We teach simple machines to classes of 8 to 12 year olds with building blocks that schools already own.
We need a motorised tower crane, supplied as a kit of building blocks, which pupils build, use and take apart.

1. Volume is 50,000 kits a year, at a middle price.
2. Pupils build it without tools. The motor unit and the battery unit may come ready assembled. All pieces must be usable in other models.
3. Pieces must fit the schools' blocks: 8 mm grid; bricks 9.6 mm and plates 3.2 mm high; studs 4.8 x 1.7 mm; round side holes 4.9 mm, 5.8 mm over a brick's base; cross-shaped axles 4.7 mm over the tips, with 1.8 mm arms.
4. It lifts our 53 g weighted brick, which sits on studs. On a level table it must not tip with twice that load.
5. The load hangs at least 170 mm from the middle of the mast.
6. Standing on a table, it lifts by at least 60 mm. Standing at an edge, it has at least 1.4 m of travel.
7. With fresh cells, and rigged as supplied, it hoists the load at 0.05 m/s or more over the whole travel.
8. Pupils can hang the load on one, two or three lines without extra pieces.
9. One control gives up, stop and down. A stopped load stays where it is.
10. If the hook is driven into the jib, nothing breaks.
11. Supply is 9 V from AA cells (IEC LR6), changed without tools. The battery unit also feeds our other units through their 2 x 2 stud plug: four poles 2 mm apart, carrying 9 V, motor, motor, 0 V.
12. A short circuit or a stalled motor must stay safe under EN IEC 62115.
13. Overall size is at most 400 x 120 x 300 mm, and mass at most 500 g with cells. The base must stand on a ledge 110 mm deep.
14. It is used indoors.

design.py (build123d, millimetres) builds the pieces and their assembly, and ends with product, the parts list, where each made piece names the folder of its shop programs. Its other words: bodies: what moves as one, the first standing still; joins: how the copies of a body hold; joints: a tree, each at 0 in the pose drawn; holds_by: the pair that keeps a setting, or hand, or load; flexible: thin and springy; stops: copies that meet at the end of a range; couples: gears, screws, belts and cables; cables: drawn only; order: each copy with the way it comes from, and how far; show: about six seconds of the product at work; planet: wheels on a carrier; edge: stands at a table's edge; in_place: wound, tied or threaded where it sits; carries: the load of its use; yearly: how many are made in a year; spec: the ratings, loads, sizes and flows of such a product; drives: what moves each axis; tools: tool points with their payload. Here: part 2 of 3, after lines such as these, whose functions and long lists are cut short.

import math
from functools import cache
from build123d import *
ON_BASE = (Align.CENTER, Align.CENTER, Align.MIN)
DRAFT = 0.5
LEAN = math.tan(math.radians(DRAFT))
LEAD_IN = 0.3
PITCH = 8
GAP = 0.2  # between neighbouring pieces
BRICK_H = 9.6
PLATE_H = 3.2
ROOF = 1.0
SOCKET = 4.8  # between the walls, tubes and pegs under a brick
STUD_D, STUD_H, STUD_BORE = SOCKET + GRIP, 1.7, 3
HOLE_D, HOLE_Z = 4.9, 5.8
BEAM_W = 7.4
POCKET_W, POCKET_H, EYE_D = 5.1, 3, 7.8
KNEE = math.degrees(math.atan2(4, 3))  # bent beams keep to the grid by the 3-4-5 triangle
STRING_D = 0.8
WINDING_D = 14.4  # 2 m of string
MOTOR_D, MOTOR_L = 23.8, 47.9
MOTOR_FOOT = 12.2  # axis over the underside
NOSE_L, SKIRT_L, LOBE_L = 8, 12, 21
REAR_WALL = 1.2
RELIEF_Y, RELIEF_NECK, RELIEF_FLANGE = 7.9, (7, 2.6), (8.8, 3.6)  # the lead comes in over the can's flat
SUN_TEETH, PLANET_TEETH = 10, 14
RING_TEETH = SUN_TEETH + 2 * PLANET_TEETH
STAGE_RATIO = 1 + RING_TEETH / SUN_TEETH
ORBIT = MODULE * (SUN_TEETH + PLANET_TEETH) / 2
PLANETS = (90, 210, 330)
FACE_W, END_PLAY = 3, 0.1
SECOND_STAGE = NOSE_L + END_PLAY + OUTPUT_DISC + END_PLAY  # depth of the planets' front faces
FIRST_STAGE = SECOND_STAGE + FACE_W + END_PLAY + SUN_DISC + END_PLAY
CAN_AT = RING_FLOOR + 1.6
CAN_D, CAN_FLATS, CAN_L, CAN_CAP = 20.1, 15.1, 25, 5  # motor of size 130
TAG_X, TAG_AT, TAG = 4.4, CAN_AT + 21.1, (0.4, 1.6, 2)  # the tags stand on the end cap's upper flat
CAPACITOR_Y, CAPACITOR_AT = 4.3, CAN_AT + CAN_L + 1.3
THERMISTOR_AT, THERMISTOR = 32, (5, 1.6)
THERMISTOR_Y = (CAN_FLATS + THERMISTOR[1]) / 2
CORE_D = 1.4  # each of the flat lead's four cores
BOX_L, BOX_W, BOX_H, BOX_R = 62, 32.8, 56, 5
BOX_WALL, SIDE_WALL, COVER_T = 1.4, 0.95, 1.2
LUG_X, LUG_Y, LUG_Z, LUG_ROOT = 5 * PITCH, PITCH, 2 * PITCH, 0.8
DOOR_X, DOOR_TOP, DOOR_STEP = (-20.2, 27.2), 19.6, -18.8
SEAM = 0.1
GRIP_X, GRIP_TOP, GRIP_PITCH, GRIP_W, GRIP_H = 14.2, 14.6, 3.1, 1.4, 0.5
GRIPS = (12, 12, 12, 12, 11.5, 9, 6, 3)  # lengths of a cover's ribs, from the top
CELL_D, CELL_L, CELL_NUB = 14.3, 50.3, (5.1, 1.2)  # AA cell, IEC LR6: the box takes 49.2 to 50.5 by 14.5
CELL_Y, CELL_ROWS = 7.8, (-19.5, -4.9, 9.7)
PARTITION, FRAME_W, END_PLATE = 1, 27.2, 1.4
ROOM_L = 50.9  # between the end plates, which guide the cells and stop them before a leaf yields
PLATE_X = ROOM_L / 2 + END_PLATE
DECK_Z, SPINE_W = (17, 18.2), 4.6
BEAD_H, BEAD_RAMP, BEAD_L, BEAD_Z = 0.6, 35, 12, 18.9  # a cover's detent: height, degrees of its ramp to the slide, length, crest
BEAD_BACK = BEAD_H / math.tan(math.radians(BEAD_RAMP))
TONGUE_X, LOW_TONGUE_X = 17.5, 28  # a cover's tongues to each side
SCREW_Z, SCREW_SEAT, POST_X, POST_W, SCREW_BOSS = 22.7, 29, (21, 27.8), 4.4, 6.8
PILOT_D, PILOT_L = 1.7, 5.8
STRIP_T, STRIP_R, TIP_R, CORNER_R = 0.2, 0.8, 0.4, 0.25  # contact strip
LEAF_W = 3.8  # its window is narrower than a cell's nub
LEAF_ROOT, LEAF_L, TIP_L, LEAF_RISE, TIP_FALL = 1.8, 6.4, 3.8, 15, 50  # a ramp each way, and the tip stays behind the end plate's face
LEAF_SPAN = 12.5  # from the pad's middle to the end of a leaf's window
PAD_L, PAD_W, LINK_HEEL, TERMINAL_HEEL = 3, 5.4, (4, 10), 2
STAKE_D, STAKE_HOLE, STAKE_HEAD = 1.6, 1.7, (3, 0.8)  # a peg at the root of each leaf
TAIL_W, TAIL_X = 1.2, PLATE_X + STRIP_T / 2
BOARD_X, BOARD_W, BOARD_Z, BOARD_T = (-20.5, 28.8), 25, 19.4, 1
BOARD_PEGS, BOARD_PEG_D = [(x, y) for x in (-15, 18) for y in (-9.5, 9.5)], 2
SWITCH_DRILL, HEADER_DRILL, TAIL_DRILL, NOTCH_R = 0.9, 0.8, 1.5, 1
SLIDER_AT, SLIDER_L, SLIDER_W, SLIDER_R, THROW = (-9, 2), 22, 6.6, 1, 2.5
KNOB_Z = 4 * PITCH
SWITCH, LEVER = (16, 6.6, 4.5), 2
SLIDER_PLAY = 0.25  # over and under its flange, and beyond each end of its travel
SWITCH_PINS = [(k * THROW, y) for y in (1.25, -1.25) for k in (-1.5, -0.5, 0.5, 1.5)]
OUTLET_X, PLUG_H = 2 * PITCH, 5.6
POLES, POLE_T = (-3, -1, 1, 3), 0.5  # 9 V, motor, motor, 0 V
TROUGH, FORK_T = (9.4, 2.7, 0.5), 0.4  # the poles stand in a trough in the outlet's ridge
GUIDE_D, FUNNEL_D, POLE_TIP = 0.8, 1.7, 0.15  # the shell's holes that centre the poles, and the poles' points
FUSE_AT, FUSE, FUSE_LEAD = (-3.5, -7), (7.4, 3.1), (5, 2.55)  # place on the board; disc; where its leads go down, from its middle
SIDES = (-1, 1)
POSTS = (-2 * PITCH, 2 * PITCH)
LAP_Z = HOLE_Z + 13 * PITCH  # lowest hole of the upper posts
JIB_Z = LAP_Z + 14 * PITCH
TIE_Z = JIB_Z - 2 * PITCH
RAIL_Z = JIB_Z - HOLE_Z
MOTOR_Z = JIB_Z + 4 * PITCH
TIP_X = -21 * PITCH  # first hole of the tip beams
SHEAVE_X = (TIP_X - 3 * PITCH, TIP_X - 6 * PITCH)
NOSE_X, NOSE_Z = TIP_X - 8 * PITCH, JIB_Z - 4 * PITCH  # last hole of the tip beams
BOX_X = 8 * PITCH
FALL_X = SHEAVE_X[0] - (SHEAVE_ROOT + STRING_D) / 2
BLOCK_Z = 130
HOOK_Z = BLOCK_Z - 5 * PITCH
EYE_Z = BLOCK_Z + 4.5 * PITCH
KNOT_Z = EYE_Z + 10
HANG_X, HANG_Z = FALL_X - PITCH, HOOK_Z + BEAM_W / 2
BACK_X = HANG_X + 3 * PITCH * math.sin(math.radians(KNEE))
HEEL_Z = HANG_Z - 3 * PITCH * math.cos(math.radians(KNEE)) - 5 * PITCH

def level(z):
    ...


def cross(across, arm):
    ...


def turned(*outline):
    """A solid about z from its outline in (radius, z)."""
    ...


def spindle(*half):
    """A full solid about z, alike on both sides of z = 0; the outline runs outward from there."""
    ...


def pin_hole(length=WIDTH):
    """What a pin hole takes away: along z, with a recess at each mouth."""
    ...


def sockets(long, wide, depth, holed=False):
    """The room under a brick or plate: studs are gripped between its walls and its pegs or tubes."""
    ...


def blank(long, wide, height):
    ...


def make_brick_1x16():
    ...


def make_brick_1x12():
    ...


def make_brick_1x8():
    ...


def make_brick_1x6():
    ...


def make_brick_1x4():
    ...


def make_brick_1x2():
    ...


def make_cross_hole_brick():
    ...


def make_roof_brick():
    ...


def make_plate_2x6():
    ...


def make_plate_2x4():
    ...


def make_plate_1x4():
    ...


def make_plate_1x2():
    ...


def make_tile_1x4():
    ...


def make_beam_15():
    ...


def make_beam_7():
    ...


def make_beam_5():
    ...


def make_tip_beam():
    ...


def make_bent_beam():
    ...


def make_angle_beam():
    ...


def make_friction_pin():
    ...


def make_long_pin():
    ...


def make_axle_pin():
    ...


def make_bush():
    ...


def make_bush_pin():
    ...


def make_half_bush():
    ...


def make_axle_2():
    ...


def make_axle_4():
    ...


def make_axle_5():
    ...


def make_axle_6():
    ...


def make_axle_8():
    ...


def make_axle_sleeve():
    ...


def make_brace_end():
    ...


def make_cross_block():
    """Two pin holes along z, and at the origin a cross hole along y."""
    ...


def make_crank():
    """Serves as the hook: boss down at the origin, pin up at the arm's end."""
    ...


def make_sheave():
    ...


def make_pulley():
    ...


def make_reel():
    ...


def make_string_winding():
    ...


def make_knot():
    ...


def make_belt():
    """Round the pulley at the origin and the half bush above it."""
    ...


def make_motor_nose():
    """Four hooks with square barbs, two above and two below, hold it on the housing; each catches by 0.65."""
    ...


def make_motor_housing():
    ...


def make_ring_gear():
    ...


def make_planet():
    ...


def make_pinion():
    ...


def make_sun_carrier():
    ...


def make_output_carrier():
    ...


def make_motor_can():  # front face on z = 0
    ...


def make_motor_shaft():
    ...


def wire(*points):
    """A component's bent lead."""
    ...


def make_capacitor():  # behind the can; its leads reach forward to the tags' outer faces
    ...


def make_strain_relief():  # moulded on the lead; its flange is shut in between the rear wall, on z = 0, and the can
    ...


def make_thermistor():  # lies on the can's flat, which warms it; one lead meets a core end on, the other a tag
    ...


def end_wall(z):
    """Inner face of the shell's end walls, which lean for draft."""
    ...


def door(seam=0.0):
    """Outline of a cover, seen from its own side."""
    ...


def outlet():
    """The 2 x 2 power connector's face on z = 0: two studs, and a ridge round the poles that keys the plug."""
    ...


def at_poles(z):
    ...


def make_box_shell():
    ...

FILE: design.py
def make_battery_cover():
    """The near cover, in its place. It slides up behind the shell's margins and its bead clicks over a nose on the frame's deck; a thumb's 10 to 15 N slides it off."""
    side, floor, edge = -BOX_W / 2, -BOX_H / 2, -SPINE_W / 2 - SEAM
    inside, rise = side + COVER_T, (edge - side) * LEAN
    with BuildPart() as cover:
        with BuildSketch(Plane.YZ) as section:
            Polygon((side, DOOR_TOP), (side, floor + rise), (edge, floor), (edge, floor + COVER_T - rise), (inside, floor + COVER_T),
                    (inside, DOOR_TOP), align=None)
            low = section.vertices().filter_by_position(Axis.Y, floor, 0).sort_by(Axis.X)
            outer, inner = low[0], low[1]
            fillet(outer, BOX_R)
            fillet(section.vertices().sort_by_distance(inner)[0], BOX_R - COVER_T)
        extrude(amount=BOX_L / 2, both=True)
        extrude(Plane.XZ * door(SEAM), amount=BOX_W, dir=(0, -1, 0), mode=Mode.INTERSECT)
        with BuildSketch(Plane.XZ.offset(BOX_W / 2)):  # ribs for the fingers
            for k, length in enumerate(GRIPS):
                with Locations(*[(sum(DOOR_X) / 2 + s * GRIP_X, GRIP_TOP - k * GRIP_PITCH) for s in SIDES]):
                    SlotOverall(length, GRIP_W)
        extrude(amount=GRIP_H, taper=10)
        with Locations(*[(sum(DOOR_X) / 2 + s * TONGUE_X, inside + 0.87, DOOR_TOP - SEAM) for s in SIDES]):  # tongues
            Box(6, 1.16, 4)
            with Locations((0, -0.5, -1)):
                Box(6, 1, 2)
        with Locations(*[(s * LOW_TONGUE_X, inside + 0.55, DOOR_STEP - 0.2) for s in SIDES]):
            Box(2.4, 1.2, 4.4)
        with BuildSketch(Plane.YZ.offset(sum(DOOR_X) / 2)):  # bead
            Polygon((inside, BEAD_Z - BEAD_BACK), (inside + BEAD_H, BEAD_Z), (inside, BEAD_Z + BEAD_H), align=None)
        extrude(amount=BEAD_L / 2, both=True)
    return cover.part


def contact_place(end, y, z):
    """A contact lies on the outside of an end plate, with its x upward; its leaves reach through windows to the cells."""
    return Plane((end * (PLATE_X + STRIP_T), y, z), x_dir=(0, 0, 1), z_dir=(-end, 0, 0)).location


# The cells are in series: terminal, near side downward, across by the link, far side upward, terminal
BRIDGES = [contact_place(end, s * CELL_Y, sum(rows) / 2) for end, rows in ((-1, CELL_ROWS[1:]), (1, CELL_ROWS[:2])) for s in SIDES]
LINK = contact_place(-1, 0, sum(CELL_ROWS[:2]) / 2)
TERMINAL_Z = CELL_ROWS[2] + (CELL_ROWS[2] - CELL_ROWS[1]) / 2
TERMINALS = [contact_place(1, s * CELL_Y, TERMINAL_Z) for s in SIDES]
SINGLE_LEAVES = [*TERMINALS, *[LINK * Pos(0, s * CELL_Y) for s in SIDES]]


def cell_rooms():
    """The room for three cells on each side of the partition, with a lead-in at its lower and outer edges."""
    end, floor, flare = ROOM_L / 2, COVER_T + SEAM - BOX_H / 2, 0.5
    half = [(end + flare, -BOX_H), (end + flare, floor), (end, floor + 1), (end, DECK_Z[0])]
    with BuildPart() as rooms:
        with BuildSketch(Plane.XZ.offset(PARTITION / 2)):
            Polygon(*half, *[(-x, z) for x, z in reversed(half)], align=None)
        extrude(amount=FRAME_W, taper=-DRAFT)
        with BuildSketch(level(floor)):
            with Locations((0, -FRAME_W / 2)):
                Trapezoid(ROOM_L + 2 * flare, 1, 60, align=(Align.CENTER, Align.MIN))
        extrude(amount=DECK_Z[0] - floor)
        mirror(about=Plane.XZ)
    return rooms.part


def stake(headed):
    """A peg that stands on z = 0, as moulded or with its head melted down on a contact."""
    r, (head, high) = STAKE_D / 2, STAKE_HEAD
    cap = turned((0, STRIP_T), (head / 2, STRIP_T), (head / 2, STRIP_T + high / 2), (r, STRIP_T + high), (0, STRIP_T + high))
    top = STRIP_T + cap.volume / (math.pi * r * r)
    with BuildPart() as peg:
        if headed:
            Cylinder(r, STRIP_T, align=ON_BASE)
            add(cap)
        else:
            add(turned((0, 0), (r, 0), (r, top - 0.15), (r - 0.15, top + 0.03), (0, top + 0.03)))
    return peg.part


def cell_frame(staked):
    floor, deck, corner = COVER_T + SEAM - BOX_H / 2, DECK_Z[1], 2
    outer = lambda z: end_wall(z) - SEAM
    with BuildPart() as frame:
        with BuildSketch(Plane.XZ):
            Polygon((-outer(floor), floor), (outer(floor), floor), (outer(deck), deck), (-outer(deck), deck), align=None)
        extrude(amount=FRAME_W / 2, both=True)
        chamfer(frame.edges().filter_by(Axis.X).group_by(Axis.Z)[0], corner)
        for s in SIDES:  # the contacts lie in a tray, whose rim keeps the shell off them
            with BuildSketch(Plane.YZ.offset(s * PLATE_X)) as tray:
                with Locations((0, floor + PARTITION)):
                    Rectangle(FRAME_W - 2 * PARTITION, BOX_H, align=(Align.CENTER, Align.MIN))
                chamfer(tray.vertices().group_by(Axis.Y)[0], corner - PARTITION / 2)
            extrude(amount=s * PITCH, mode=Mode.SUBTRACT)
        with Locations((PLATE_X, 0, deck)):  # backs the terminals' heels, and carries the board's end
            Box(END_PLATE, BOARD_W, BOARD_Z - deck, align=(Align.MAX, Align.CENTER, Align.MIN))
        with BuildPart(mode=Mode.PRIVATE) as nose:  # for a cover's bead, with a ramp each way
            tip, back, z = COVER_T + SEAM - BOX_W / 2, 0.6 - FRAME_W / 2, BEAD_Z - BEAD_BACK
            with BuildSketch(Plane.YZ.offset(sum(DOOR_X) / 2)):
                Polygon((tip, z), (tip, z - GAP), (tip + BEAD_H, z - GAP - BEAD_BACK), (back, z - GAP - BEAD_BACK), (back, BEAD_Z), (tip + BEAD_H, BEAD_Z), align=None)
            extrude(amount=BEAD_L / 2, both=True)
        with Locations(Rot(0, 0, 0), Rot(0, 0, 180)):
            add(nose.part)
        add(cell_rooms(), mode=Mode.SUBTRACT)
        with Locations((0, 0, -BOX_H / 2)):  # spine between the covers
            Box(2 * outer(floor), SPINE_W, COVER_T + SEAM, align=ON_BASE)
        for place, ways in [(p, SIDES) for p in BRIDGES] + [(p, (-1,)) for p in SINGLE_LEAVES]:  # a window for each leaf
            with Locations(place), Locations(*[(way * (LEAF_SPAN + PAD_L / 2) / 2, 0, 0) for way in ways]):
                Box(LEAF_SPAN - PAD_L / 2, LEAF_W + LEAD_IN, 2 * END_PLATE, align=ON_BASE, mode=Mode.SUBTRACT)
        with Locations(*BRIDGES, *SINGLE_LEAVES), Locations(Location((0, 0, STRIP_T), (180, 0, 0))):
            add(stake(staked))
        with Locations(*[(s * sum(POST_X) / 2, 0, deck) for s in SIDES]):
            with BuildPart(mode=Mode.PRIVATE) as post:
                with BuildSketch():
                    Rectangle(POST_X[1] - POST_X[0], POST_W)
                extrude(amount=SCREW_Z + POST_W / 2 - deck, taper=DRAFT)
            add(post.part)
        for turn in (0, 180):
            with Locations(Rot(0, 0, turn)), Locations(Plane.YZ.offset(POST_X[1] - PILOT_L)), Locations((0, SCREW_Z)):
                Cylinder(PILOT_D / 2, PILOT_L, align=ON_BASE, mode=Mode.SUBTRACT)
        r, top = (BOARD_PEG_D - GAP) / 2, BOARD_Z + BOARD_T + 0.8
        with Locations(*BOARD_PEGS):
            add(turned((0, deck), (r + 0.6, deck), (r + 0.6, BOARD_Z), (r, BOARD_Z), (r, top - LEAD_IN), (r - LEAD_IN, top), (0, top)))
    return frame.part


def make_cell_frame():
    return cell_frame(staked=True)


def formed(runs, width):
    """Strip with its underside on z = 0, leaving the origin along +x. runs: a straight length, then a bend (+ is up)."""
    at, way = Vector(0, 0), Vector(1, 0)
    with BuildPart() as part:
        with BuildSketch(Plane.XZ):
            for length, angle in runs:
                up = way.rotate(Axis.Z, 90)
                Polygon(at, at + way * length, at + way * length + up * STRIP_T, at + up * STRIP_T, align=None)
                at += way * length
                if angle:
                    centre = at + up * (STRIP_R + STRIP_T if angle > 0 else -STRIP_R)
                    swung = lambda p, a: centre + (p - centre).rotate(Axis.Z, a)
                    with BuildLine():
                        arcs = [ThreePointArc(p, swung(p, angle / 2), swung(p, angle)) for p in (at, at + up * STRIP_T)]
                        Line(arcs[0] @ 0, arcs[1] @ 0)
                        Line(arcs[0] @ 1, arcs[1] @ 1)
                    make_face()
                    at, way = swung(at, angle), way.rotate(Axis.Z, angle)
        extrude(amount=width / 2, both=True)
        fillet([e for e in part.edges() if abs(e.length - STRIP_T) < 0.001 and (Vector(e.center().X, e.center().Z) - at).length < STRIP_T], TIP_R)
    return part.part


LEAF = [(LEAF_ROOT, LEAF_RISE), (LEAF_L, -TIP_FALL), (TIP_L, 0)]
TAIL_L = BOARD_Z + BOARD_T + 1.2 - TERMINAL_Z
LINK_W = 2 * CELL_Y + PAD_W
# Each contact: the upper edge of its pad, from the +y end to the middle; the y of each leaf; the sides to which its leaves point
BRIDGE_CONTACT = [(PAD_L / 2, PAD_W / 2)], (0,), SIDES
LINK_CONTACT = [(PAD_L / 2, LINK_W / 2), (PAD_L / 2, LINK_HEEL[1] / 2), (LINK_HEEL[0], LINK_HEEL[1] / 2)], (-CELL_Y, CELL_Y), (-1,)
TERMINAL_CONTACT = [(TERMINAL_HEEL, PAD_W / 2), (TERMINAL_HEEL, TAIL_W / 2), (TAIL_L, TAIL_W / 2)], (0,), (-1,)


def cell_contact(edge, leaves, ways):
    """A flat pad with a hole for a peg at the root of each leaf; the windows keep it from turning."""
    half = [(-PAD_L / 2, edge[0][1]), *edge]
    with BuildPart() as contact:
        with BuildSketch() as pad:
            Polygon(*[(x, -y) for x, y in half], *reversed(half), align=None)
            with Locations(*[(way * LEAF_ROOT / 2, y) for y in leaves for way in ways]):
                Rectangle(LEAF_ROOT, LEAF_W)
            fillet([v for v in pad.vertices() if abs(abs(v.X) - LEAF_ROOT) > 0.01], CORNER_R)
        extrude(amount=STRIP_T)
        with Locations(*[Location((0, y), 90 - 90 * way) for y in leaves for way in ways]):
            add(formed(LEAF, LEAF_W))
        with Locations(*[(0, y) for y in leaves]):
            Hole(STAKE_HOLE / 2)
    return contact.part


def make_bridge_contact():
    return cell_contact(*BRIDGE_CONTACT)


def make_link_contact():
    return cell_contact(*LINK_CONTACT)


def make_terminal_contact():
    return cell_contact(*TERMINAL_CONTACT)


def make_cell():
    r, (nub_d, nub_h), end = CELL_D / 2, CELL_NUB, CELL_L
    return turned((0, 0), (r - 0.4, 0), (r, 0.5), (r, end - nub_h - 0.5), (r - 0.4, end - nub_h), (nub_d / 2, end - nub_h), (nub_d / 2, end), (0, end))


BOARD_HOLES = [*[(x, y, BOARD_PEG_D) for x, y in BOARD_PEGS], *[(TAIL_X, s * CELL_Y, TAIL_DRILL) for s in SIDES],
               *[(SLIDER_AT[0] + x, SLIDER_AT[1] + y, SWITCH_DRILL) for x, y in SWITCH_PINS], *[(OUTLET_X + x, PITCH / 2, HEADER_DRILL) for x in POLES],
               *[(FUSE_AT[0] + FUSE_LEAD[0], FUSE_AT[1] + s * FUSE_LEAD[1], HEADER_DRILL) for s in SIDES]]
BOARD_NOTCH = (POST_X[0] - 0.5, SCREW_BOSS / 2 + 0.5)


def make_board():
    with BuildPart() as board:
        with BuildSketch():
            with Locations((sum(BOARD_X) / 2, 0)):
                Rectangle(BOARD_X[1] - BOARD_X[0], BOARD_W)
            with Locations((BOARD_NOTCH[0], 0)):
                RectangleRounded(BOARD_W, 2 * BOARD_NOTCH[1], NOTCH_R, align=(Align.MIN, Align.CENTER), mode=Mode.SUBTRACT)
            for x, y, d in BOARD_HOLES:
                with Locations((x, y)):
                    Circle(d / 2, mode=Mode.SUBTRACT)
        extrude(amount=BOARD_T)
    return board.part


def make_switch_body():  # stands on the board
    with BuildPart() as body:
        Box(*SWITCH, align=ON_BASE)
        with Locations((0, 0, SWITCH[2])):
            Box(LEVER + 2 * THROW, LEVER + GAP, 4, mode=Mode.SUBTRACT)
        with Locations(*[(x, y, -0.9) for x, y in SWITCH_PINS]):
            Box(0.7, 0.4, 1.8)
    return body.part


def make_switch_lever():
    with BuildPart() as lever:
        with Locations((0, 0, SWITCH[2])):
            Box(LEVER, LEVER, 3.9)
    return lever.part


def make_outlet_pins():  # stands on the board
    with BuildPart() as header:
        Box(8, 2, 2, align=ON_BASE)
        with Locations(*[(x, 0, -1.8) for x in POLES]):
            Box(POLE_T, POLE_T, BOX_H / 2 + STUD_H - 0.1 - BOARD_Z - BOARD_T + 1.8, align=ON_BASE)
        chamfer(header.edges().group_by(Axis.Z)[-1], POLE_TIP)
    return header.part


def make_fuse():  # lies flat on the board
    (d, t), (reach, half) = FUSE, FUSE_LEAD
    with BuildPart() as fuse:
        with Locations((0, 0, t / 2)):
            add(spindle((d / 2, t / 4), (d / 2 - 0.4, t / 2)))
        for s in SIDES:
            add(wire((d / 4, s * half, t / 2), (reach, s * half, t / 2), (reach, s * half, -1.8)))
    return fuse.part


SLIDER_Z = BOARD_Z + BOARD_T + SWITCH[2] + SLIDER_PLAY


def make_slider():
    """Its underside is on z = 0; the flange runs under the shell's top."""
    flange, pad, knob = BOX_H / 2 - BOX_WALL - SLIDER_Z - SLIDER_PLAY, BOX_H / 2 + 0.4 - SLIDER_Z, KNOB_Z - SLIDER_Z
    with BuildPart() as slider:
        Box(SLIDER_L + 4 * THROW, SLIDER_W + 3, flange, align=ON_BASE)
        with BuildSketch():
            RectangleRounded(SLIDER_L, SLIDER_W, SLIDER_R)
        extrude(amount=pad)
        with BuildSketch(Plane.XZ):
            with Locations((0, knob)):
                Circle(BEAM_W / 2)
                Trapezoid(BEAM_W, knob - pad, 90 + DRAFT, rotation=180, align=(Align.CENTER, Align.MIN))
        extrude(amount=SLIDER_W / 2, both=True)
        with Locations(Plane.XZ), Locations((0, knob)):
            add(pin_hole(SLIDER_W), mode=Mode.SUBTRACT)
        Box(LEVER - 0.02, LEVER - 0.02, 2, align=ON_BASE, mode=Mode.SUBTRACT)  # snug on the switch's lever; the shell keeps it there
        with GridLocations(12, 0, 2, 1):
            Box(7, SLIDER_W - 2.4, pad - 1.2, align=ON_BASE, mode=Mode.SUBTRACT)
    return slider.part


# ---------------------------------------------------------------- plug of the motor's lead, on z = 0
CEILING, ARM_T = PLUG_H - ROOF, 0.4  # a contact's arm lies along the ceiling
ROOT_Z = CEILING - ARM_T
LEAD_Z, BED_Z, CLAMP_Z = ROOT_Z - CORE_D / 2, ROOT_Z - CORE_D, STUD_H + 0.1  # the cores' middle; top and underside of the clamp
SNOUT_W, SNOUT_END, HOOD_W = 10.4, 13, 8  # where the lead enters
CHANNEL_W, MOUTH_L = 8.4, 1.2  # in which the cores fan out to the poles
SADDLE_Y, SADDLE_H = (5.8, 8.4), 0.5  # its grooves hold each core under its spikes
SPIKES, SPIKE_W, SPIKE_L = (6.65, 7.85), 0.9, 1.25  # y of the points that pierce a core
COMB = (1.1, 2.3)  # a tooth of the comb that guards the forks
DIMPLE, DIMPLE_AT = (0.5, 2.6, 1), (3.6, 3.2)  # the latch windows in its sides are blind, as the clamp is cemented
BITE, SHANK = 0.25, 0.9  # of the clamp's rib into the lead; half the width of a contact's shank


def clamp_outline(play):
    """Under the poles, and out along the snout."""
    with BuildSketch() as outline:
        with Locations((0, PITCH / 2)):
            Rectangle(PITCH + SOCKET - 2 * play, SOCKET - 2 * play)
            Rectangle(SNOUT_W + SEAM - 2 * play, SNOUT_END + SEAM / 2 - play - PITCH / 2, align=(Align.CENTER, Align.MIN))
    return outline.sketch


def along_lead(wide, y, z):
    """A drafted block on the plug's middle line, between two values of y and two of z."""
    with BuildPart() as block:
        with BuildSketch(level(z[0])):
            with Locations((0, sum(y) / 2)):
                Rectangle(wide, y[1] - y[0])
        extrude(amount=z[1] - z[0], taper=DRAFT)
    return block.part


def make_plug():
    mouth, fork, hood = SNOUT_END - MOUTH_L, PITCH / 2 - COMB[1] / 2 - GAP, PLUG_H + STUD_H
    with BuildPart() as plug:
        add(blank(2, 2, PLUG_H))
        add(along_lead(SNOUT_W, (PITCH - 1, SNOUT_END), (BED_Z, PLUG_H)))
        add(along_lead(HOOD_W, ((PITCH + SOCKET) / 2 - GAP, SNOUT_END - SEAM), (PLUG_H, hood)))
        with Locations((0, 0, PLUG_H)):
            add(outlet())
        with Locations((0, -PITCH / 2)):
            add(sockets(2, 1, POCKET_H), mode=Mode.SUBTRACT)
        with BuildSketch(level(POCKET_H)):  # cored over each stud
            with Locations((0, -PITCH / 2)), GridLocations(PITCH, 0, 2, 1):
                Rectangle(SOCKET - GAP, SOCKET - GAP)
        extrude(amount=CEILING - POCKET_H, taper=DRAFT, mode=Mode.SUBTRACT)
        with BuildSketch():  # and between the two halves
            Rectangle(PITCH + SOCKET, PITCH - SOCKET - 2 * ROOF)
        extrude(amount=CEILING, taper=DRAFT, mode=Mode.SUBTRACT)
        extrude(clamp_outline(0), amount=BED_Z, taper=DRAFT, mode=Mode.SUBTRACT)
        add(along_lead(CHANNEL_W, (fork, mouth), (BED_Z, CEILING)), mode=Mode.SUBTRACT)
        add(along_lead(HOOD_W - 2 * COVER_T, (SADDLE_Y[1] + LEAD_IN, mouth - SEAM), (CEILING, hood - COVER_T)), mode=Mode.SUBTRACT)
        add(along_lead(4 * CORE_D + 2 * GAP, (mouth - 1, SNOUT_END + 1), (BED_Z, ROOT_Z)), mode=Mode.SUBTRACT)
        with at_poles(CEILING):
            Box(FORK_T - 0.02, 2 * SHANK, PLUG_H - CEILING, align=ON_BASE, mode=Mode.SUBTRACT)
        with Locations((0, 0, DIMPLE_AT[1])), GridLocations(2 * PITCH - GAP - DIMPLE[0], 2 * DIMPLE_AT[0], 2, 2):
            Box(*DIMPLE, mode=Mode.SUBTRACT)
    return plug.part


def make_lead_clamp():
    """Closes the plug from below: it presses the cores onto the contacts' spikes and pinches the lead. Its comb enters the outlet's trough, and meets any stud before the forks do."""
    with BuildPart() as tooth:
        Box(*COMB, CLAMP_Z - SEAM, align=ON_BASE)
        chamfer(tooth.edges().group_by(Axis.Z)[0], SEAM)
    with BuildPart() as clamp:
        extrude(level(CLAMP_Z) * clamp_outline(SEAM / 2), amount=BED_Z - CLAMP_Z)
        with Locations((0, PITCH / 2, SEAM)), GridLocations(POLES[1] - POLES[0], 0, len(POLES) + 1, 1):
            add(tooth.part)
        with at_poles(CLAMP_Z):
            Box(POLES[1] - POLES[0] - COMB[0], COMB[1], BED_Z - CLAMP_Z, align=ON_BASE, mode=Mode.SUBTRACT)
        with BuildSketch(Plane.XZ.offset(-SADDLE_Y[1])):
            with Locations((0, BED_Z)):
                Rectangle(CHANNEL_W - SEAM, SADDLE_H, align=(Align.CENTER, Align.MIN))
            with Locations(*[(x, LEAD_Z + 0.05) for x in POLES]):
                Circle(CORE_D / 2, mode=Mode.SUBTRACT)
        extrude(amount=SADDLE_Y[1] - SADDLE_Y[0])
        with BuildSketch(Plane.YZ):
            with Locations((SNOUT_END - MOUTH_L / 2, BED_Z)):
                Trapezoid(MOUTH_L - GAP, BITE, 45, align=(Align.CENTER, Align.MIN))
        extrude(amount=2 * CORE_D, both=True)
    return clamp.part


# A plug's contact, about its fork: a tine with its nib and flared end, and the barbed shank with the pin for the next plug
NIB, TINE, POLE_TOP = POLE_T / 2 - 0.08, (0.45, 0.8), PLUG_H + STUD_H - 0.1
PRONG = [(TINE[0], ROOT_Z), (TINE[0], 1.3), (NIB, 0.95), (NIB, 0.8), (TINE[1] - 0.2, 0.25), (TINE[1], 0.25), (TINE[1], ROOT_Z)]
STEM = [(SHANK, CEILING), (SHANK, CEILING + 0.3), (SHANK + 0.12, CEILING + 0.3), (SHANK, CEILING + 0.8), (SHANK, PLUG_H),
        (POLE_T / 2, PLUG_H), (POLE_T / 2, POLE_TOP - POLE_TIP), (POLE_T / 2 - POLE_TIP, POLE_TOP)]
ARM = [*[(y - PITCH / 2 + k * SPIKE_W / 2, ROOT_Z - SPIKE_L * (k == 0)) for y in SPIKES for k in (-1, 0, 1)], (SPIKES[1] - PITCH / 2 + SPIKE_W / 2, CEILING)]
SHOULDER = [(COMB[1] / 2, ROOT_Z), (COMB[1] / 2, CEILING)]
FORK = [*PRONG, *ARM, *STEM, *[(-x, y) for x, y in reversed(PRONG + SHOULDER + STEM)]]


def make_plug_contact():
    """A fork that grips the pole below, two spikes that pierce a core along its strands, and a pole for the next plug."""
    with BuildPart() as contact:
        with BuildSketch():
            Polygon(*FORK, align=None)
        extrude(amount=FORK_T)
    return contact.part


# ---------------------------------------------------------------- places
def across(x, y, z, turn=0):
    """Holes and axes lie across the jib, with the piece's z toward the near side."""
    return Location((x, y, z), (90, 0, turn))


def pointing(x, y, z, way):
    """A pin that points along +y or -y."""
    return Location((x, y, z), (-90 * way, 0, 0))


def lengthwise(x, y, z):
    """A plate whose length lies across the jib."""
    return Location((x, y, z), (0, 0, 90))


def on_block(y, z, turn, up=0.0):
    """The block's bricks lie on their backs, studs toward the tip."""
    return Pos(FALL_X + HOLE_Z - up, y, z) * Rot(0, -90, 0) * Rot(0, 0, turn)


def pairs(xs, y, z):
    """Each x on the near side, then on the far side; y in modules from the middle."""
    return [(x, s * y * PITCH, z) for s in SIDES for x in xs]


BRACE_L = 5 * PITCH
BRACES = [Rot(0, 0, turn) * across(POSTS[0], -y * PITCH, HOLE_Z + hole * PITCH, slope * (90 - KNEE))
          for turn in (0, 180) for y, hole, slope in ((3.5, 8, -1), (2.5, 18, 1))]
ALONG = Rot(0, 90, 0)  # an axis along a brace
MOTOR = across(0, -3 * PITCH, MOTOR_Z)
BOX = Pos(BOX_X, 0, JIB_Z - PITCH)
ON_BOARD = BOX * Pos(0, 0, BOARD_Z + BOARD_T)
PLUG = BOX * Pos(OUTLET_X, 0, BOX_H / 2)
BELT_Y = -3.25 * PITCH - 0.3  # the belt clears the red bushes beside the pulley
LUG_HOLES = [(BOX_X - LUG_X, z) for z in (TIE_Z, JIB_Z)]
DECK_X, DECK_BASE = BACK_X - 3 * PITCH, HEEL_Z - HOLE_Z  # the platform's bricks
PLANET_PLACES = [MOTOR * Rot(0, 0, a) * Location((ORBIT, 0, -depth), -(a - PLANETS[0]) * RING_TEETH / PLANET_TEETH)
                 for depth in (FIRST_STAGE, SECOND_STAGE) for a in PLANETS]
FRICTION_PINS = [*pairs((-3 * PITCH, 3 * PITCH), 4, HOLE_Z),  # feet
                 *pairs(POSTS, 2, LAP_Z),  # laps of the posts
                 *pairs(POSTS, 1, TIE_Z),  # head ties
                 *pairs((-19 * PITCH, -16 * PITCH), 1, JIB_Z),  # inner rails to white beams
                 *pairs((TIP_X - PITCH,), 1, JIB_Z),  # tip beams
                 *pairs((-10 * PITCH,), 2, JIB_Z),  # inner to outer rails
                 *pairs((BACK_X,), 1, HEEL_Z + PITCH),  # platform's back
                 *pairs((BACK_X - 2 * PITCH,), 1, HEEL_Z)]  # platform's bricks
RAIL_TIES = (-11 * PITCH, -9 * PITCH)
BUSH_PINS = [*[pointing(x, y, z, math.copysign(1, y)) for x, y, z in pairs(POSTS, 2, HOLE_Z)],  # bottom ties
             *[pointing(x, y, z, -math.copysign(1, y)) for x, y, z in pairs(POSTS, 3, JIB_Z)],  # jib to mast
             *[pointing(x, y, z, math.copysign(1, y)) for x, y, z in pairs(RAIL_TIES, 1, JIB_Z)],  # rail ties
             Location((FALL_X, 0, EYE_Z - PITCH / 2), (180, 0, 90))]  # the string's eye
AXLES_4 = [*[(x, HOLE_Z) for x in POSTS], *[(x, JIB_Z) for x in SHEAVE_X], (TIP_X, JIB_Z), (NOSE_X, NOSE_Z), (FALL_X, BLOCK_Z), (DECK_X, HEEL_Z)]
AXLES_2 = [*[brace * Pos(BRACE_L / 2 + s * PITCH, 0) * ALONG for brace in BRACES for s in SIDES],
           *[across(x, 0, JIB_Z) for x in RAIL_TIES], MOTOR, Pos(FALL_X, 0, HOOK_Z),
           *[across(HANG_X, s * PITCH, HANG_Z, KNEE) for s in SIDES]]
HALF_BUSHES = [(0, BELT_Y, MOTOR_Z), *pairs((NOSE_X,), 0.75, NOSE_Z), *[p for x, z in LUG_HOLES for p in pairs((x,), 1.75, z)]]
CELLS = [BOX * Pos(0, s * CELL_Y, z) * Rot(0, -90 * s * (-1) ** row, 0) * Pos(0, 0, -CELL_L / 2) for s in SIDES for row, z in enumerate(CELL_ROWS)]


def make_screw():  # pan head, 2.2 x 6.5
    with BuildPart() as screw:
        add(turned((0, -6.5), (0.2, -6.5), (1.1, -4.74), (1.1, 0), (2.1, 0), (2.1, 1.06), (1.4, 1.83), (0, 1.83)))
        extrude(level(1) * cross(2.2, 0.5), amount=1, mode=Mode.SUBTRACT)
    return screw.part


def copies(piece, places):
    return [place * piece for place in places]


if __name__ == "__main__":
    assembly = Compound(children=[
        *copies(make_beam_15(), [across(*p, 90) for p in pairs(POSTS, 2.5, HOLE_Z) + pairs(POSTS, 1.5, LAP_Z)]),  # Beam 15
        *copies(make_beam_7(), [across(*p) for p in pairs((TIP_X - PITCH,), 0.5, JIB_Z)]),  # Beam 7
        *copies(make_beam_5(), [across(*p) for p in pairs(POSTS[:1], 0.5, TIE_Z)]),  # Beam 5
        *copies(make_tip_beam(), [across(*p, 180) for p in pairs((TIP_X,), 1.5, JIB_Z)]),  # Tip beam
        *copies(make_bent_beam(), [across(*p, 90) for p in pairs((BACK_X,), 1.5, HEEL_Z)]),  # Bent beam
        *copies(make_angle_beam(), [across(*p) for p in pairs((DECK_X,), 0.5, HEEL_Z)]),  # Angle beam
        *copies(make_brick_1x16(), [Pos(p) for p in pairs((-4 * PITCH,), 2.5, RAIL_Z)]),  # Brick 1x16
        *copies(make_brick_1x12(), [Pos(p) for p in pairs((0,), 3.5, 0) + pairs((-14 * PITCH,), 1.5, RAIL_Z)]),  # Brick 1x12
        *copies(make_brick_1x8(), [Pos(p) for p in pairs((0,), 4.5, 0)]),  # Brick 1x8
        *copies(make_brick_1x6(), [Pos(p) for p in pairs((0,), 0.5, LAP_Z + PITCH - HOLE_Z)] + [on_block(s * 1.5 * PITCH, BLOCK_Z, 0) for s in SIDES]),  # Brick 1x6
        *copies(make_brick_1x4(), [Pos(p) for p in pairs((DECK_X,), 1.5, DECK_BASE)]),  # Brick 1x4
        *copies(make_brick_1x2(), [on_block(0, BLOCK_Z + s * 2.5 * PITCH, 90) for s in SIDES]),  # Brick 1x2
        *copies(make_cross_hole_brick(), [Pos(p) for p in pairs((BOX_X - LUG_X,), 2.5, TIE_Z - HOLE_Z)]),  # Cross-hole brick
        *copies(make_roof_brick(), [Location(p, 180 * (p[0] > 0)) for p in pairs((-PITCH, PITCH), 2.5, RAIL_Z + BRICK_H)]),  # Roof brick
        *copies(make_plate_2x6(), [Pos(p) for p in pairs((0,), 4, BRICK_H)] + [lengthwise(0, 0, MOTOR_Z - MOTOR_FOOT - k * PLATE_H) for k in (2, 1)]
                + [lengthwise(DECK_X + s * PITCH, 0, DECK_BASE + BRICK_H) for s in SIDES]),  # Plate 2x6
        *copies(make_plate_2x4(), [Pos(0, 0, LAP_Z + PITCH - HOLE_Z + z) for z in (-PLATE_H, BRICK_H)]),  # Plate 2x4
        *copies(make_plate_1x4(), [on_block(0, BLOCK_Z + s * 2.5 * PITCH, 90, -PLATE_H) for s in SIDES]),  # Plate 1x4
        *copies(make_plate_1x2(), [Pos(p) for k in (1, 2) for p in pairs((BOX_X - LUG_X,), 2.5, RAIL_Z - k * PLATE_H)]),  # Plate 1x2
        *copies(make_tile_1x4(), [on_block(0, BLOCK_Z + s * 2.5 * PITCH, 90, BRICK_H) for s in SIDES]),  # Tile 1x4
        *copies(make_friction_pin(), [across(*p) for p in FRICTION_PINS]),  # Friction pin
        *copies(make_long_pin(), [pointing(x, y, z, math.copysign(1, y)) for x, y, z in pairs(POSTS, 1, LAP_Z + PITCH)]),  # Long pin
        *copies(make_bush_pin(), BUSH_PINS),  # Bush pin
        *copies(make_axle_pin(), [brace * Location((x, 0, -PITCH / 2), (180, 0, 0)) for brace in BRACES for x in (0, BRACE_L)] + [Pos(FALL_X, 0, HOOK_Z + 2 * PITCH)]),  # Axle pin
        *copies(make_axle_2(), AXLES_2),  # Axle 2
        *copies(make_axle_4(), [across(x, 0, z) for x, z in AXLES_4]),  # Axle 4
        across(BACK_X, 0, HEEL_Z) * make_axle_5(),  # Axle 5-1
        *copies(make_axle_6(), [across(x, 0, z) for x, z in LUG_HOLES]),  # Axle 6
        across(0, 0, JIB_Z) * make_axle_8(),  # Axle 8-1
        *copies(make_brace_end(), [brace * end for brace in BRACES for end in (Pos(), Location((BRACE_L, 0), 180))]),  # Brace end
        *copies(make_axle_sleeve(), [brace * Pos(BRACE_L / 2, 0) * ALONG for brace in BRACES] + [Pos(FALL_X, 0, HOOK_Z + PITCH), across(HANG_X, 0, HANG_Z, KNEE)]),  # Axle sleeve
        *copies(make_bush(), [across(*p) for p in pairs((0,), 1.5, JIB_Z)]),  # Bush
        *copies(make_half_bush(), [across(*p) for p in HALF_BUSHES]),  # Half bush
        Location((NOSE_X, 0, NOSE_Z), (0, -90, 0)) * make_cross_block(),  # Cross block-1
        Pos(FALL_X, 0, HOOK_Z) * make_crank(),  # Crank-1
        *copies(make_sheave(), [*[across(x, 0, JIB_Z) for x in SHEAVE_X], across(FALL_X, 0, BLOCK_Z)]),  # Sheave
        across(0, BELT_Y, JIB_Z) * make_pulley(),  # Pulley-1
        across(0, 0, JIB_Z) * make_reel(),  # Reel-1
        across(0, 0, JIB_Z) * make_string_winding(),  # String winding-1
        Pos(FALL_X, 0, KNOT_Z) * make_knot(),  # Knot-1
        across(0, BELT_Y, JIB_Z) * make_belt(),  # Belt-1
        MOTOR * make_motor_housing(),  # Motor housing-1
        MOTOR * make_motor_nose(),  # Motor nose-1
        MOTOR * make_ring_gear(),  # Ring gear-1
        *copies(make_planet(), PLANET_PLACES),  # Planet
        MOTOR * Location((0, 0, -FIRST_STAGE - END_PLAY), PLANETS[0] + 180 / SUN_TEETH) * make_pinion(),  # Pinion-1
        MOTOR * Pos(0, 0, END_PLAY - FIRST_STAGE) * make_sun_carrier(),  # Sun carrier-1
        MOTOR * Pos(0, 0, END_PLAY - SECOND_STAGE) * make_output_carrier(),  # Output carrier-1
        MOTOR * Pos(0, 0, -CAN_AT) * make_motor_can(),  # Motor can-1
        MOTOR * Pos(0, 0, -CAN_AT) * make_motor_shaft(),  # Motor shaft-1
        MOTOR * Pos(0, CAPACITOR_Y, -CAPACITOR_AT) * make_capacitor(),  # Capacitor-1
        MOTOR * Pos(0, THERMISTOR_Y, -THERMISTOR_AT) * make_thermistor(),  # Thermistor-1
        MOTOR * Pos(0, RELIEF_Y, REAR_WALL - MOTOR_L) * make_strain_relief(),  # Strain relief-1
        BOX * make_box_shell(),  # Box shell-1
        BOX * make_cell_frame(),  # Cell frame-1
        *copies(make_battery_cover(), [BOX * Rot(0, 0, turn) for turn in (0, 180)]),  # Battery cover
        *copies(make_screw(), [BOX * Location((s * SCREW_SEAT, 0, SCREW_Z), (0, 90 * s, 0)) for s in SIDES]),  # Screw
        *copies(make_bridge_contact(), [BOX * place for place in BRIDGES]),  # Bridge contact
        BOX * LINK * make_link_contact(),  # Link contact-1
        *copies(make_terminal_contact(), [BOX * place for place in TERMINALS]),  # Terminal contact
        *copies(make_cell(), CELLS),  # Cell
        BOX * Pos(0, 0, BOARD_Z) * make_board(),  # Board-1
        ON_BOARD * Pos(SLIDER_AT) * make_switch_body(),  # Switch body-1

        ON_BOARD * Pos(SLIDER_AT) * make_switch_lever(),  # Switch lever-1
        ON_BOARD * Pos(OUTLET_X, PITCH / 2) * make_outlet_pins(),  # Outlet pins-1
        ON_BOARD * Pos(FUSE_AT) * make_fuse(),  # Fuse-1
        BOX * Pos(*SLIDER_AT, SLIDER_Z) * make_slider(),  # Slider-1
        PLUG * make_plug(),  # Plug-1
        PLUG * make_lead_clamp(),  # Lead clamp-1
        *copies(make_plug_contact(), [PLUG * Pos(x - FORK_T / 2, PITCH / 2) * Plane.YZ.location for x in POLES]),  # Plug contact
    ])


# ---------------------------------------------------------------- the product
def n(piece, *numbers):
    return [f"{piece}-{k}" for k in numbers]


def upto(piece, first, last):
    return n(piece, *range(first, last + 1))


def joined(how, firsts, *mates):
    """Each of firsts with the copy that stands at the same place in each list of mates."""
    return [[a, b, how] for row in mates for a, b in zip(firsts, row, strict=True)]


def moulded(name, colour, material="ABS", **more):
    return {name: {"folder": name.lower().replace(" ", "_").replace("-", "_"), "material": material, "finish": f"{colour} plastic", **more}}


def contact(name, material):
    return {name: {"folder": name.lower().replace(" ", "_"), "material": material, "finish": "nickel", "flexible": True}}


def put(names, way=None, travel=20):
    return {"put": [names] if isinstance(names, str) else names, **({"from": list(way), "travel": travel} if way else {})}


def group(name, *steps):
    return {"group": name, "steps": list(steps)}


def at(place, *point):
    return list((place * Pos(*point)).position)


def hinge(name, point, on="frame", **more):
    return {"name": name, "type": "hinge", "on": on, "moves": name, "at": list(point), "axis": [0, -1, 0], **more}


BLUE, WHITE, RED, YELLOW, ORANGE = "#0a6fc2", "#f2f2f2", "#c8181c", "#f7d23a", "#f5861f"
BLACK, TAN, GREY, MID_GREY, DARK_GREY = "#17181a", "#e6cc9a", "#c3c5c9", "#80838a", "#515357"
POM = "acetal (POM)"
CAN_MOTOR = "brushed DC motor 130, 9 V, 9200 rpm, 0.85 A stalled, short knurled shaft"
SLIDE_SWITCH = "slide switch DP3T on-off-on with detents, 1 A 30 V, 16 x 6.6 x 4.5"
STRING = "braided polyester string 0.8 mm, 2 m"
NEAR, FAR, ABOVE, BELOW, AHEAD, BEHIND = (0, -1, 0), (0, 1, 0), (0, 0, 1), (0, 0, -1), (-1, 0, 0), (1, 0, 0)
LOWER, UPPER = upto("Beam 15", 1, 4), upto("Beam 15", 5, 8)
WINCH_R = (WINDING_D + STRING_D) / 2
FALL_R = SHEAVE_X[0] - FALL_X
HOIST = (-39.7, 1600)  # from the knot at the sheave to three turns left on the reel
STRING_Y = -PITCH / 2  # where the string leaves the reel


def wind(angle, seconds):
    """The winch turns, and the string takes the inner sheave with it."""
    return {"move": {"winch": angle, "inner sheave": angle * WINCH_R / FALL_R}, "seconds": seconds, "steady": True}


def cell_way(s, z):
    """A cell goes in through the slot along the box's lower edge, then up between the end plates and over the leaves' ramps."""
    return [[0, 0, CELL_ROWS[0] - 1.6 - z], [0, s * 13, -21]]


# The lead's middle line: point, heading, and the way its four cores lie side by side
LEAD = [(at(MOTOR, 0, RELIEF_Y, -MOTOR_L), (0, 1, 0), (1, 0, 0)),
        ((-2, 34, 260), (-0.3, 1, -0.3), (1, 0.3, 0)),
        ((-9, 47, 249), (-0.3, 0.4, -1), (0.6, 0.8, 0.14)),
        ((0, 51, 242), (1, 0.1, -0.1), (-0.1, 1, 0)),
        ((50, 46, 235), (1, -0.3, 0), (0.25, 0.85, -0.45)),
        ((74, 28, 243), (0.6, -1, 0.4), (0.86, 0.5, 0)),
        (at(PLUG, 0, SNOUT_END - MOUTH_L / 2, LEAD_Z), (0, -1, 0), (1, 0, 0))]


def core(k):
    """One core of the lead. The inner two feed the motor: one runs straight on to the thermistor, one sweeps round to a tag.
    The outer two carry the supply for other units, and end blind in the strain relief. In the plug they fan out to the poles."""
    offset, can_end = (k - 1.5) * CORE_D, CAN_AT + CAN_L + END_PLAY
    way = [["frame", list(Vector(p) + Vector(side).normalized() * offset), list(heading)] for p, heading, side in LEAD]
    ends = {1: [at(MOTOR, offset, THERMISTOR_Y, -TAG_AT), FAR], 2: [at(MOTOR, TAG_X - TAG[0] / 2, RELIEF_Y, 0.1 - TAG_AT), (-1, 0.2, 0)]}
    start = ([["frame", *ends[k]], ["frame", at(MOTOR, offset, RELIEF_Y, -can_end), FAR]] if k in ends
             else [["frame", at(MOTOR, offset, RELIEF_Y, (REAR_WALL - MOTOR_L - can_end) / 2), FAR]])
    return {"d": CORE_D, "finish": "black rubber", "through": [*start, *way, *[["frame", at(PLUG, POLES[k], y, LEAD_Z), NEAR] for y in reversed(SADDLE_Y)]]}


product = {
    "name": "Motorised building-block tower crane",
    "yearly": 50000,
    "pieces": {
        **{k: v for colour, names in (
            (BLUE, ("Brick 1x16", "Brick 1x12", "Brick 1x8", "Brick 1x6", "Brick 1x4", "Brick 1x2", "Plate 2x6", "Plate 2x4", "Plate 1x4", "Plate 1x2",
                    "Tip beam", "Bent beam", "Angle beam")),
            (WHITE, ("Beam 15", "Beam 7", "Beam 5", "Cross-hole brick", "Roof brick", "Tile 1x4")),
            (RED, ("Brace end", "Cross block")), (YELLOW, ("Half bush",)), (ORANGE, ("Slider",)), (MID_GREY, ("Motor housing",)),
            (GREY, ("Axle sleeve", "Bush", "Sheave", "Pulley", "Box shell")),
            (DARK_GREY, ("Reel", "Motor nose", "Battery cover", "Plug", "Lead clamp")),
        ) for name in names for k, v in moulded(name, colour).items()},
        **{k: v for colour, names in (
            (BLACK, ("Friction pin", "Axle 4", "Axle 6", "Axle 8")), (BLUE, ("Long pin",)), (RED, ("Bush pin", "Axle 2")), (TAN, ("Axle pin",)),
            (GREY, ("Axle 5", "Crank")), (WHITE, ("Ring gear",)), (ORANGE, ("Sun carrier", "Output carrier")),
        ) for name in names for k, v in moulded(name, colour, POM).items()},
        **moulded("Planet", WHITE, "PA6"), **moulded("Cell frame", GREY, set=True),
        "Pinion": {"folder": "pinion", "material": "brass C360", "finish": "brass"},
        **contact("Bridge contact", "spring steel"), **contact("Link contact", "spring steel"), **contact("Terminal contact", "spring steel"),
        **contact("Plug contact", "phosphor bronze"),
        "Board": {"folder": "board", "material": "FR4", "finish": "green plastic"},
        "Motor can": {"bought": CAN_MOTOR, "material": "steel", "finish": "zinc steel", "grams": 16.3},
        "Motor shaft": {"bought": CAN_MOTOR, "material": "steel", "finish": "steel", "grams": 0.7},
        "Capacitor": {"bought": "axial ceramic capacitor 100 nF 50 V", "material": "ceramic", "finish": f"{YELLOW} plastic", "grams": 0.1},
        "Thermistor": {"bought": "PTC disc thermistor 5 mm, 30 V, holds 0.3 A, trips at 0.6 A", "material": "ceramic", "finish": f"{TAN} plastic", "grams": 0.2},
        "Strain relief": {"bought": "moulded-on strain relief of the flat four-core lead", "material": "PVC", "finish": "black plastic", "grams": 0.05},
        "Switch body": {"bought": SLIDE_SWITCH, "material": "steel", "finish": "zinc steel", "grams": 1},
        "Switch lever": {"bought": SLIDE_SWITCH, "material": POM, "finish": "black plastic", "grams": 0.05},
        "Outlet pins": {"bought": "pin header 1x4, 2 mm pitch, straight, pins 11 long", "material": "brass", "finish": "nickel", "grams": 0.2},
        "Fuse": {"bought": "self-resetting PTC fuse, radial, 7.4 across, 30 V, holds 0.9 A", "material": "HDPE", "finish": f"{YELLOW} plastic", "grams": 0.4},
        "Cell": {"bought": "CELL AA", "grams": 23},
        "Screw": {"bought": "TAPPING 2.2x6.5"},
        "Belt": {"bought": "round silicone drive belt 1.6 mm, 70 Shore A, endless, 33 across", "material": "silicone", "finish": f"{YELLOW} rubber", "grams": 0.2, "flexible": True},
        "String winding": {"bought": STRING, "material": "polyester cord", "finish": "black rubber", "grams": 0.8},
        "Knot": {"bought": "bowline knot in the polyester string", "material": "polyester cord", "finish": "black rubber", "grams": 0.01},
    },
    "bodies": {
        "frame": LOWER,
        "winch": ["Axle 8-1", "Reel-1", "String winding-1", "Pulley-1", "Bush-1", "Bush-2"],
        "motor output": ["Output carrier-1", "Axle 2-11", "Half bush-1"],
        "sun carrier": ["Sun carrier-1"],
        "rotor": ["Motor shaft-1", "Pinion-1"],
        **{f"planet {k}": n("Planet", k) for k in range(1, 7)},
        "inner sheave": ["Sheave-1", "Axle 4-3"],
        "outer sheave": ["Sheave-2", "Axle 4-4"],
        "block": [*n("Brick 1x6", 3, 4), *n("Brick 1x2", 1, 2), *n("Plate 1x4", 1, 2), *n("Tile 1x4", 1, 2), "Bush pin-13", "Knot-1",
                  "Axle pin-9", "Axle sleeve-5", "Axle 2-12", "Crank-1"],
        "block sheave": ["Sheave-3", "Axle 4-7"],
        "platform": [*n("Bent beam", 1, 2), *n("Angle beam", 1, 2), *n("Brick 1x4", 1, 2), *n("Plate 2x6", 5, 6), *upto("Friction pin", 21, 24),
                     "Axle 5-1", "Axle 4-8", "Axle sleeve-6", *n("Axle 2", 13, 14)],
        "box axle": ["Axle 6-2", *n("Half bush", 6, 7)],
        "slider": ["Slider-1", "Switch lever-1"],
    },
    "joins": [
        # feet and mast
        *joined("snap", upto("Friction pin", 1, 4), n("Brick 1x12", 1, 1, 2, 2), n("Brick 1x8", 1, 1, 2, 2)),
        *joined("press", n("Plate 2x6", 1, 2), n("Brick 1x12", 1, 2), n("Brick 1x8", 1, 2)),
        *joined("snap", upto("Bush pin", 1, 4), LOWER, n("Brick 1x12", 1, 1, 2, 2)),
        *joined("press", upto("Bush pin", 1, 4), n("Axle 4", 1, 2, 1, 2)),
        *joined("snap", upto("Friction pin", 5, 8), LOWER, UPPER),
        *joined("snap", upto("Long pin", 1, 4), LOWER, UPPER, n("Brick 1x6", 1, 1, 2, 2)),
        *joined("press", n("Plate 2x4", 1, 2), n("Brick 1x6", 1, 1), n("Brick 1x6", 2, 2)),
        *joined("snap", upto("Friction pin", 9, 12), UPPER, n("Beam 5", 1, 1, 2, 2)),
        # braces
        *joined("snap", upto("Axle pin", 1, 8), n("Beam 15", 1, 2, 5, 6, 4, 3, 8, 7)),
        *joined("press", upto("Brace end", 1, 8), upto("Axle pin", 1, 8), upto("Axle 2", 1, 8)),
        *joined("press", upto("Axle 2", 1, 8), n("Axle sleeve", 1, 1, 2, 2, 3, 3, 4, 4)),
        # jib
        *joined("snap", upto("Bush pin", 5, 8), UPPER, n("Brick 1x16", 1, 1, 2, 2)),
        *joined("snap", upto("Bush pin", 9, 12), n("Brick 1x12", 3, 3, 4, 4), n("Brick 1x16", 1, 1, 2, 2)),
        *joined("press", upto("Bush pin", 9, 12), n("Axle 2", 9, 10, 9, 10)),
        *joined("snap", n("Friction pin", 19, 20), n("Brick 1x12", 3, 4), n("Brick 1x16", 1, 2)),
        *joined("snap", upto("Friction pin", 13, 18), n("Beam 7", 1, 1, 2, 2, 1, 2), n("Brick 1x12", 3, 3, 4, 4) + n("Tip beam", 1, 2)),
        *joined("press", n("Tip beam", 1, 2), n("Axle 4", 5, 5), n("Axle 4", 6, 6)),
        *joined("press", n("Axle 4", 6, 6, 6), ["Half bush-2", "Cross block-1", "Half bush-3"]),
        *joined("press", n("Sheave", 1, 2, 3), n("Axle 4", 3, 4, 7)),
        # head, winch and gearmotor
        *joined("press", upto("Roof brick", 1, 4), n("Brick 1x16", 1, 1, 2, 2), n("Plate 2x6", 3, 3, 3, 3)),
        *joined("press", n("Plate 2x6", 4, 4, 4), ["Plate 2x6-3", "Motor nose-1", "Motor housing-1"]),
        *joined("press", n("Axle 8", 1, 1, 1, 1), ["Reel-1", "Pulley-1", "Bush-1", "Bush-2"]),
        ["String winding-1", "Reel-1", "tie"],
        *joined("press", n("Axle 2", 11, 11), ["Output carrier-1", "Half bush-1"]),
        ["Motor nose-1", "Motor housing-1", "snap"],
        ["Pinion-1", "Motor shaft-1", "press"],
        *joined("solder", ["Capacitor-1", "Thermistor-1"], n("Motor can", 1, 1)),
        # battery box and its mounting
        *joined("press", n("Plate 1x2", 1, 2, 3, 4), n("Brick 1x16", 1, 2) + n("Cross-hole brick", 1, 2)),
        *joined("press", n("Plate 1x2", 1, 2), n("Plate 1x2", 3, 4)),
        *joined("press", n("Axle 6", 1, 1, 1, 1, 2, 2), n("Cross-hole brick", 1, 2) + upto("Half bush", 4, 7)),
        *joined("snap", n("Battery cover", 1, 2), n("Cell frame", 1, 1)),
        *joined("stake", n("Cell frame", *[1] * 7), [*upto("Bridge contact", 1, 4), "Link contact-1", *n("Terminal contact", 1, 2)]),
        *joined("solder", n("Board", *[1] * 5), ["Switch body-1", "Outlet pins-1", "Fuse-1", *n("Terminal contact", 1, 2)]),
        ["Slider-1", "Switch lever-1", "press"],
        *joined("press", n("Plug", *[1] * 5), ["Box shell-1", *upto("Plug contact", 1, 4)]),
        ["Lead clamp-1", "Plug-1", "glue"],  # solvent cement
        # block and platform
        *joined("press", n("Plate 1x4", 1, 2) + n("Tile 1x4", 1, 2), n("Brick 1x2", 1, 2, 1, 2), n("Brick 1x6", 3, 3, 3, 3), n("Brick 1x6", 4, 4, 4, 4)),
        *joined("snap", ["Axle pin-9", "Bush pin-13"], n("Brick 1x2", 1, 2)),
        *joined("press", ["Axle pin-9", *n("Axle 2", 12, 12)], [*n("Axle sleeve", 5, 5), "Crank-1"]),
        *joined("press", n("Axle 2", 13, 14), n("Axle sleeve", 6, 6), n("Bent beam", 1, 2)),
        *joined("press", n("Axle 5", 1, 1) + n("Axle 4", 8, 8), n("Bent beam", 1, 2) + n("Angle beam", 1, 2)),
        *joined("snap", upto("Friction pin", 21, 24), n("Angle beam", 1, 2, 1, 2), n("Bent beam", 1, 2) + n("Brick 1x4", 1, 2)),
        *joined("press", n("Plate 2x6", 5, 6), n("Brick 1x4", 1, 1), n("Brick 1x4", 2, 2)),
    ],
    "joints": [
        hinge("winch", (0, 0, JIB_Z)),
        {"name": "hoist", "type": "cord", "on": "frame", "moves": "block", "at": [FALL_X, 0, JIB_Z], "axis": list(BELOW), "range": list(HOIST)},
        hinge("motor output", at(MOTOR, 0, 0, -NOSE_L / 2)),
        hinge("sun carrier", at(MOTOR, 0, 0, -FIRST_STAGE)),
        hinge("rotor", at(MOTOR, 0, 0, -CAN_AT)),
        *[hinge(f"planet {k + 1}", place.position, on="sun carrier" if k < 3 else "motor output") for k, place in enumerate(PLANET_PLACES)],
        hinge("inner sheave", (SHEAVE_X[0], 0, JIB_Z)),
        hinge("outer sheave", (SHEAVE_X[1], 0, JIB_Z)),
        hinge("block sheave", (FALL_X, 0, BLOCK_Z), on="block"),
        hinge("box axle", (BOX_X - LUG_X, 0, JIB_Z)),  # carries the battery box, and is free to turn in its round holes
        hinge("platform", (HANG_X, 0, HANG_Z), on="block", slack=True, lifts_off=True),
        {"name": "switch", "type": "slide", "on": "frame", "moves": "slider", "at": at(BOX, *SLIDER_AT, SLIDER_Z), "axis": list(BEHIND),
         "range": [-THROW, THROW], "holds_by": ["Switch lever-1", "Switch body-1"]},
    ],
    "stops": [{"joint": "switch", "at": s * THROW, "between": ["Switch lever-1", "Switch body-1"]} for s in SIDES]
             + [{"joint": "hoist", "at": HOIST[0], "between": ["Knot-1", "Sheave-1"]}],
    "couples": [
        # The ratio is the full reel's; it falls by 30 % as the reel empties
        {"follows": "hoist", "drive": "winch", "ratio": math.radians(WINCH_R), "drum": "String winding-1"},
        {"follows": "motor output", "drive": "winch", "between": ["Half bush-1", "Pulley-1"], "belt": "Belt-1"},
        {"follows": "sun carrier", "drive": "motor output", "ratio": STAGE_RATIO, "between": ["Sun carrier-1", "Planet-4"], "planet": True},
        {"follows": "rotor", "drive": "sun carrier", "ratio": STAGE_RATIO, "between": ["Pinion-1", "Planet-1"], "planet": True},
        *[{"follows": f"planet {k}", "drive": "sun carrier" if k < 4 else "motor output", "ratio": -RING_TEETH / PLANET_TEETH,
           "between": [f"Planet-{k}", "Ring gear-1"], "planet": True} for k in range(1, 7)],
    ],
    # 23 : 1 in the greased gearmotor and 3.3 : 1 in the belt give 0.09 m/s at the hook. Block, platform and 53 g ask 0.007 N m.
    # The belt, stretched by 16 %, pulls 1.5 N a strand and slips at 0.028 N m: that spares motor and gears when the block meets the jib.
    # It is no guard against tipping: to lift 53 g on the full reel it must pass nearly the torque that tips the crane on the empty one.
    # Switched off, the gearmotor's drag holds the load.
    "drives": [{"joint": "winch", "by": ["Motor can-1", "Motor shaft-1"], "rated": 0.02, "peak": 0.028, "speed": 690}],
    "tools": [{"on": "Plate 2x6-6", "at": [HANG_X, 0, DECK_BASE + BRICK_H + PLATE_H], "payload_kg": 0.053}],
    # Supply: six AA cells, 9 V, through a self-resetting fuse of 0.9 A to the reversing switch, whose middle position stops the motor and leaves the outlet dead.
    # Outlet poles 1 and 4: 9 V and 0 V for either way of the switch. Poles 2 and 3: the motor, 0.1 A hoisting, 0.3 A rated and 0.85 A stalled, by the lead's inner cores and a thermistor.
    # The fuse guards the outlet against a short circuit. The thermistor guards the motor: a stall draws 0.7 A through cells and protectors, and it trips at 0.6 A,
    # or 0.5 A once the can under it has 40 C, which run-down cells still give.
    # There is no brake, encoder or sensor.
    "cables": [
        {"d": STRING_D, "finish": "black rubber", "through": [
            ["frame", [0, STRING_Y, JIB_Z + WINCH_R], AHEAD], ["frame", [SHEAVE_X[0], 0, JIB_Z + FALL_R], AHEAD],
            ["frame", [SHEAVE_X[0] - FALL_R * math.sqrt(0.5), 0, JIB_Z + FALL_R * math.sqrt(0.5)], [-1, 0, -1]],
            ["frame", [FALL_X, 0, JIB_Z], BELOW]]},
        {"d": STRING_D, "finish": "black rubber", "through": [["frame", [FALL_X, 0, JIB_Z], BELOW], ["block", [FALL_X, 0, KNOT_Z], BELOW]]},
        {"d": STRING_D, "finish": "black rubber", "through": [  # the loop through the eye, and the knot's tail
            ["block", [FALL_X, 0, KNOT_Z], [-1, 0, -0.6]], ["block", [FALL_X - 5.5, 0, EYE_Z + 4], BELOW], ["block", [FALL_X, 0, EYE_Z + 1], BEHIND],
            ["block", [FALL_X + 5.5, 0, EYE_Z + 4], ABOVE], ["block", [FALL_X + 1, 0, KNOT_Z], [-0.2, 0, 1]], ["block", [FALL_X + 3.5, 0, KNOT_Z + 9], [-0.3, 0, 1]]]},
        *[core(k) for k in range(4)],
    ],
    "order": [
        # mast
        put("Plate 2x4-1"), put("Brick 1x6-1", ABOVE), put("Brick 1x6-2", ABOVE), put("Plate 2x4-2", ABOVE),
        *[step for i, way, back in ((0, NEAR, FAR), (1, FAR, NEAR)) for step in (
            put(n("Long pin", 2 * i + 1, 2 * i + 2), way),
            group(f"upper side {i + 1}", put(f"Beam 5-{i + 1}"), put(n("Friction pin", 2 * i + 9, 2 * i + 10), way), put(UPPER[2 * i:2 * i + 2], way)),
            put(f"@upper side {i + 1}", way, 30), put(n("Friction pin", 2 * i + 5, 2 * i + 6), way))],
        put(LOWER[:2], NEAR), put(n("Bush pin", 1, 2), FAR, 30), put(n("Axle 4", 1, 2), FAR), put(n("Bush pin", 3, 4), FAR), put(LOWER[2:], FAR, 30),
        # feet and braces
        *[step for i, way in ((0, NEAR), (1, FAR)) for step in (
            put(f"Brick 1x12-{i + 1}", way), put(n("Friction pin", 2 * i + 1, 2 * i + 2), way), put(f"Brick 1x8-{i + 1}", way),
            put(f"Plate 2x6-{i + 1}", ABOVE, 5), put(upto("Axle pin", 4 * i + 1, 4 * i + 4), way))],
        *[step for k, brace in enumerate(BRACES, 1) for along in [Vector(at(brace, 1, 0, 0)) - brace.position] for step in (
            group(f"brace {k}", put(f"Axle sleeve-{k}"), put(f"Axle 2-{2 * k - 1}", -along), put(f"Axle 2-{2 * k}", along),
                  put(f"Brace end-{2 * k - 1}", -along), put(f"Brace end-{2 * k}", along)),
            put(f"@brace {k}", NEAR if k < 3 else FAR))],
        # jib
        group("inner sheave", put("Sheave-1"), put("Axle 4-3", NEAR, 30)), group("outer sheave", put("Sheave-2"), put("Axle 4-4", NEAR, 30)),
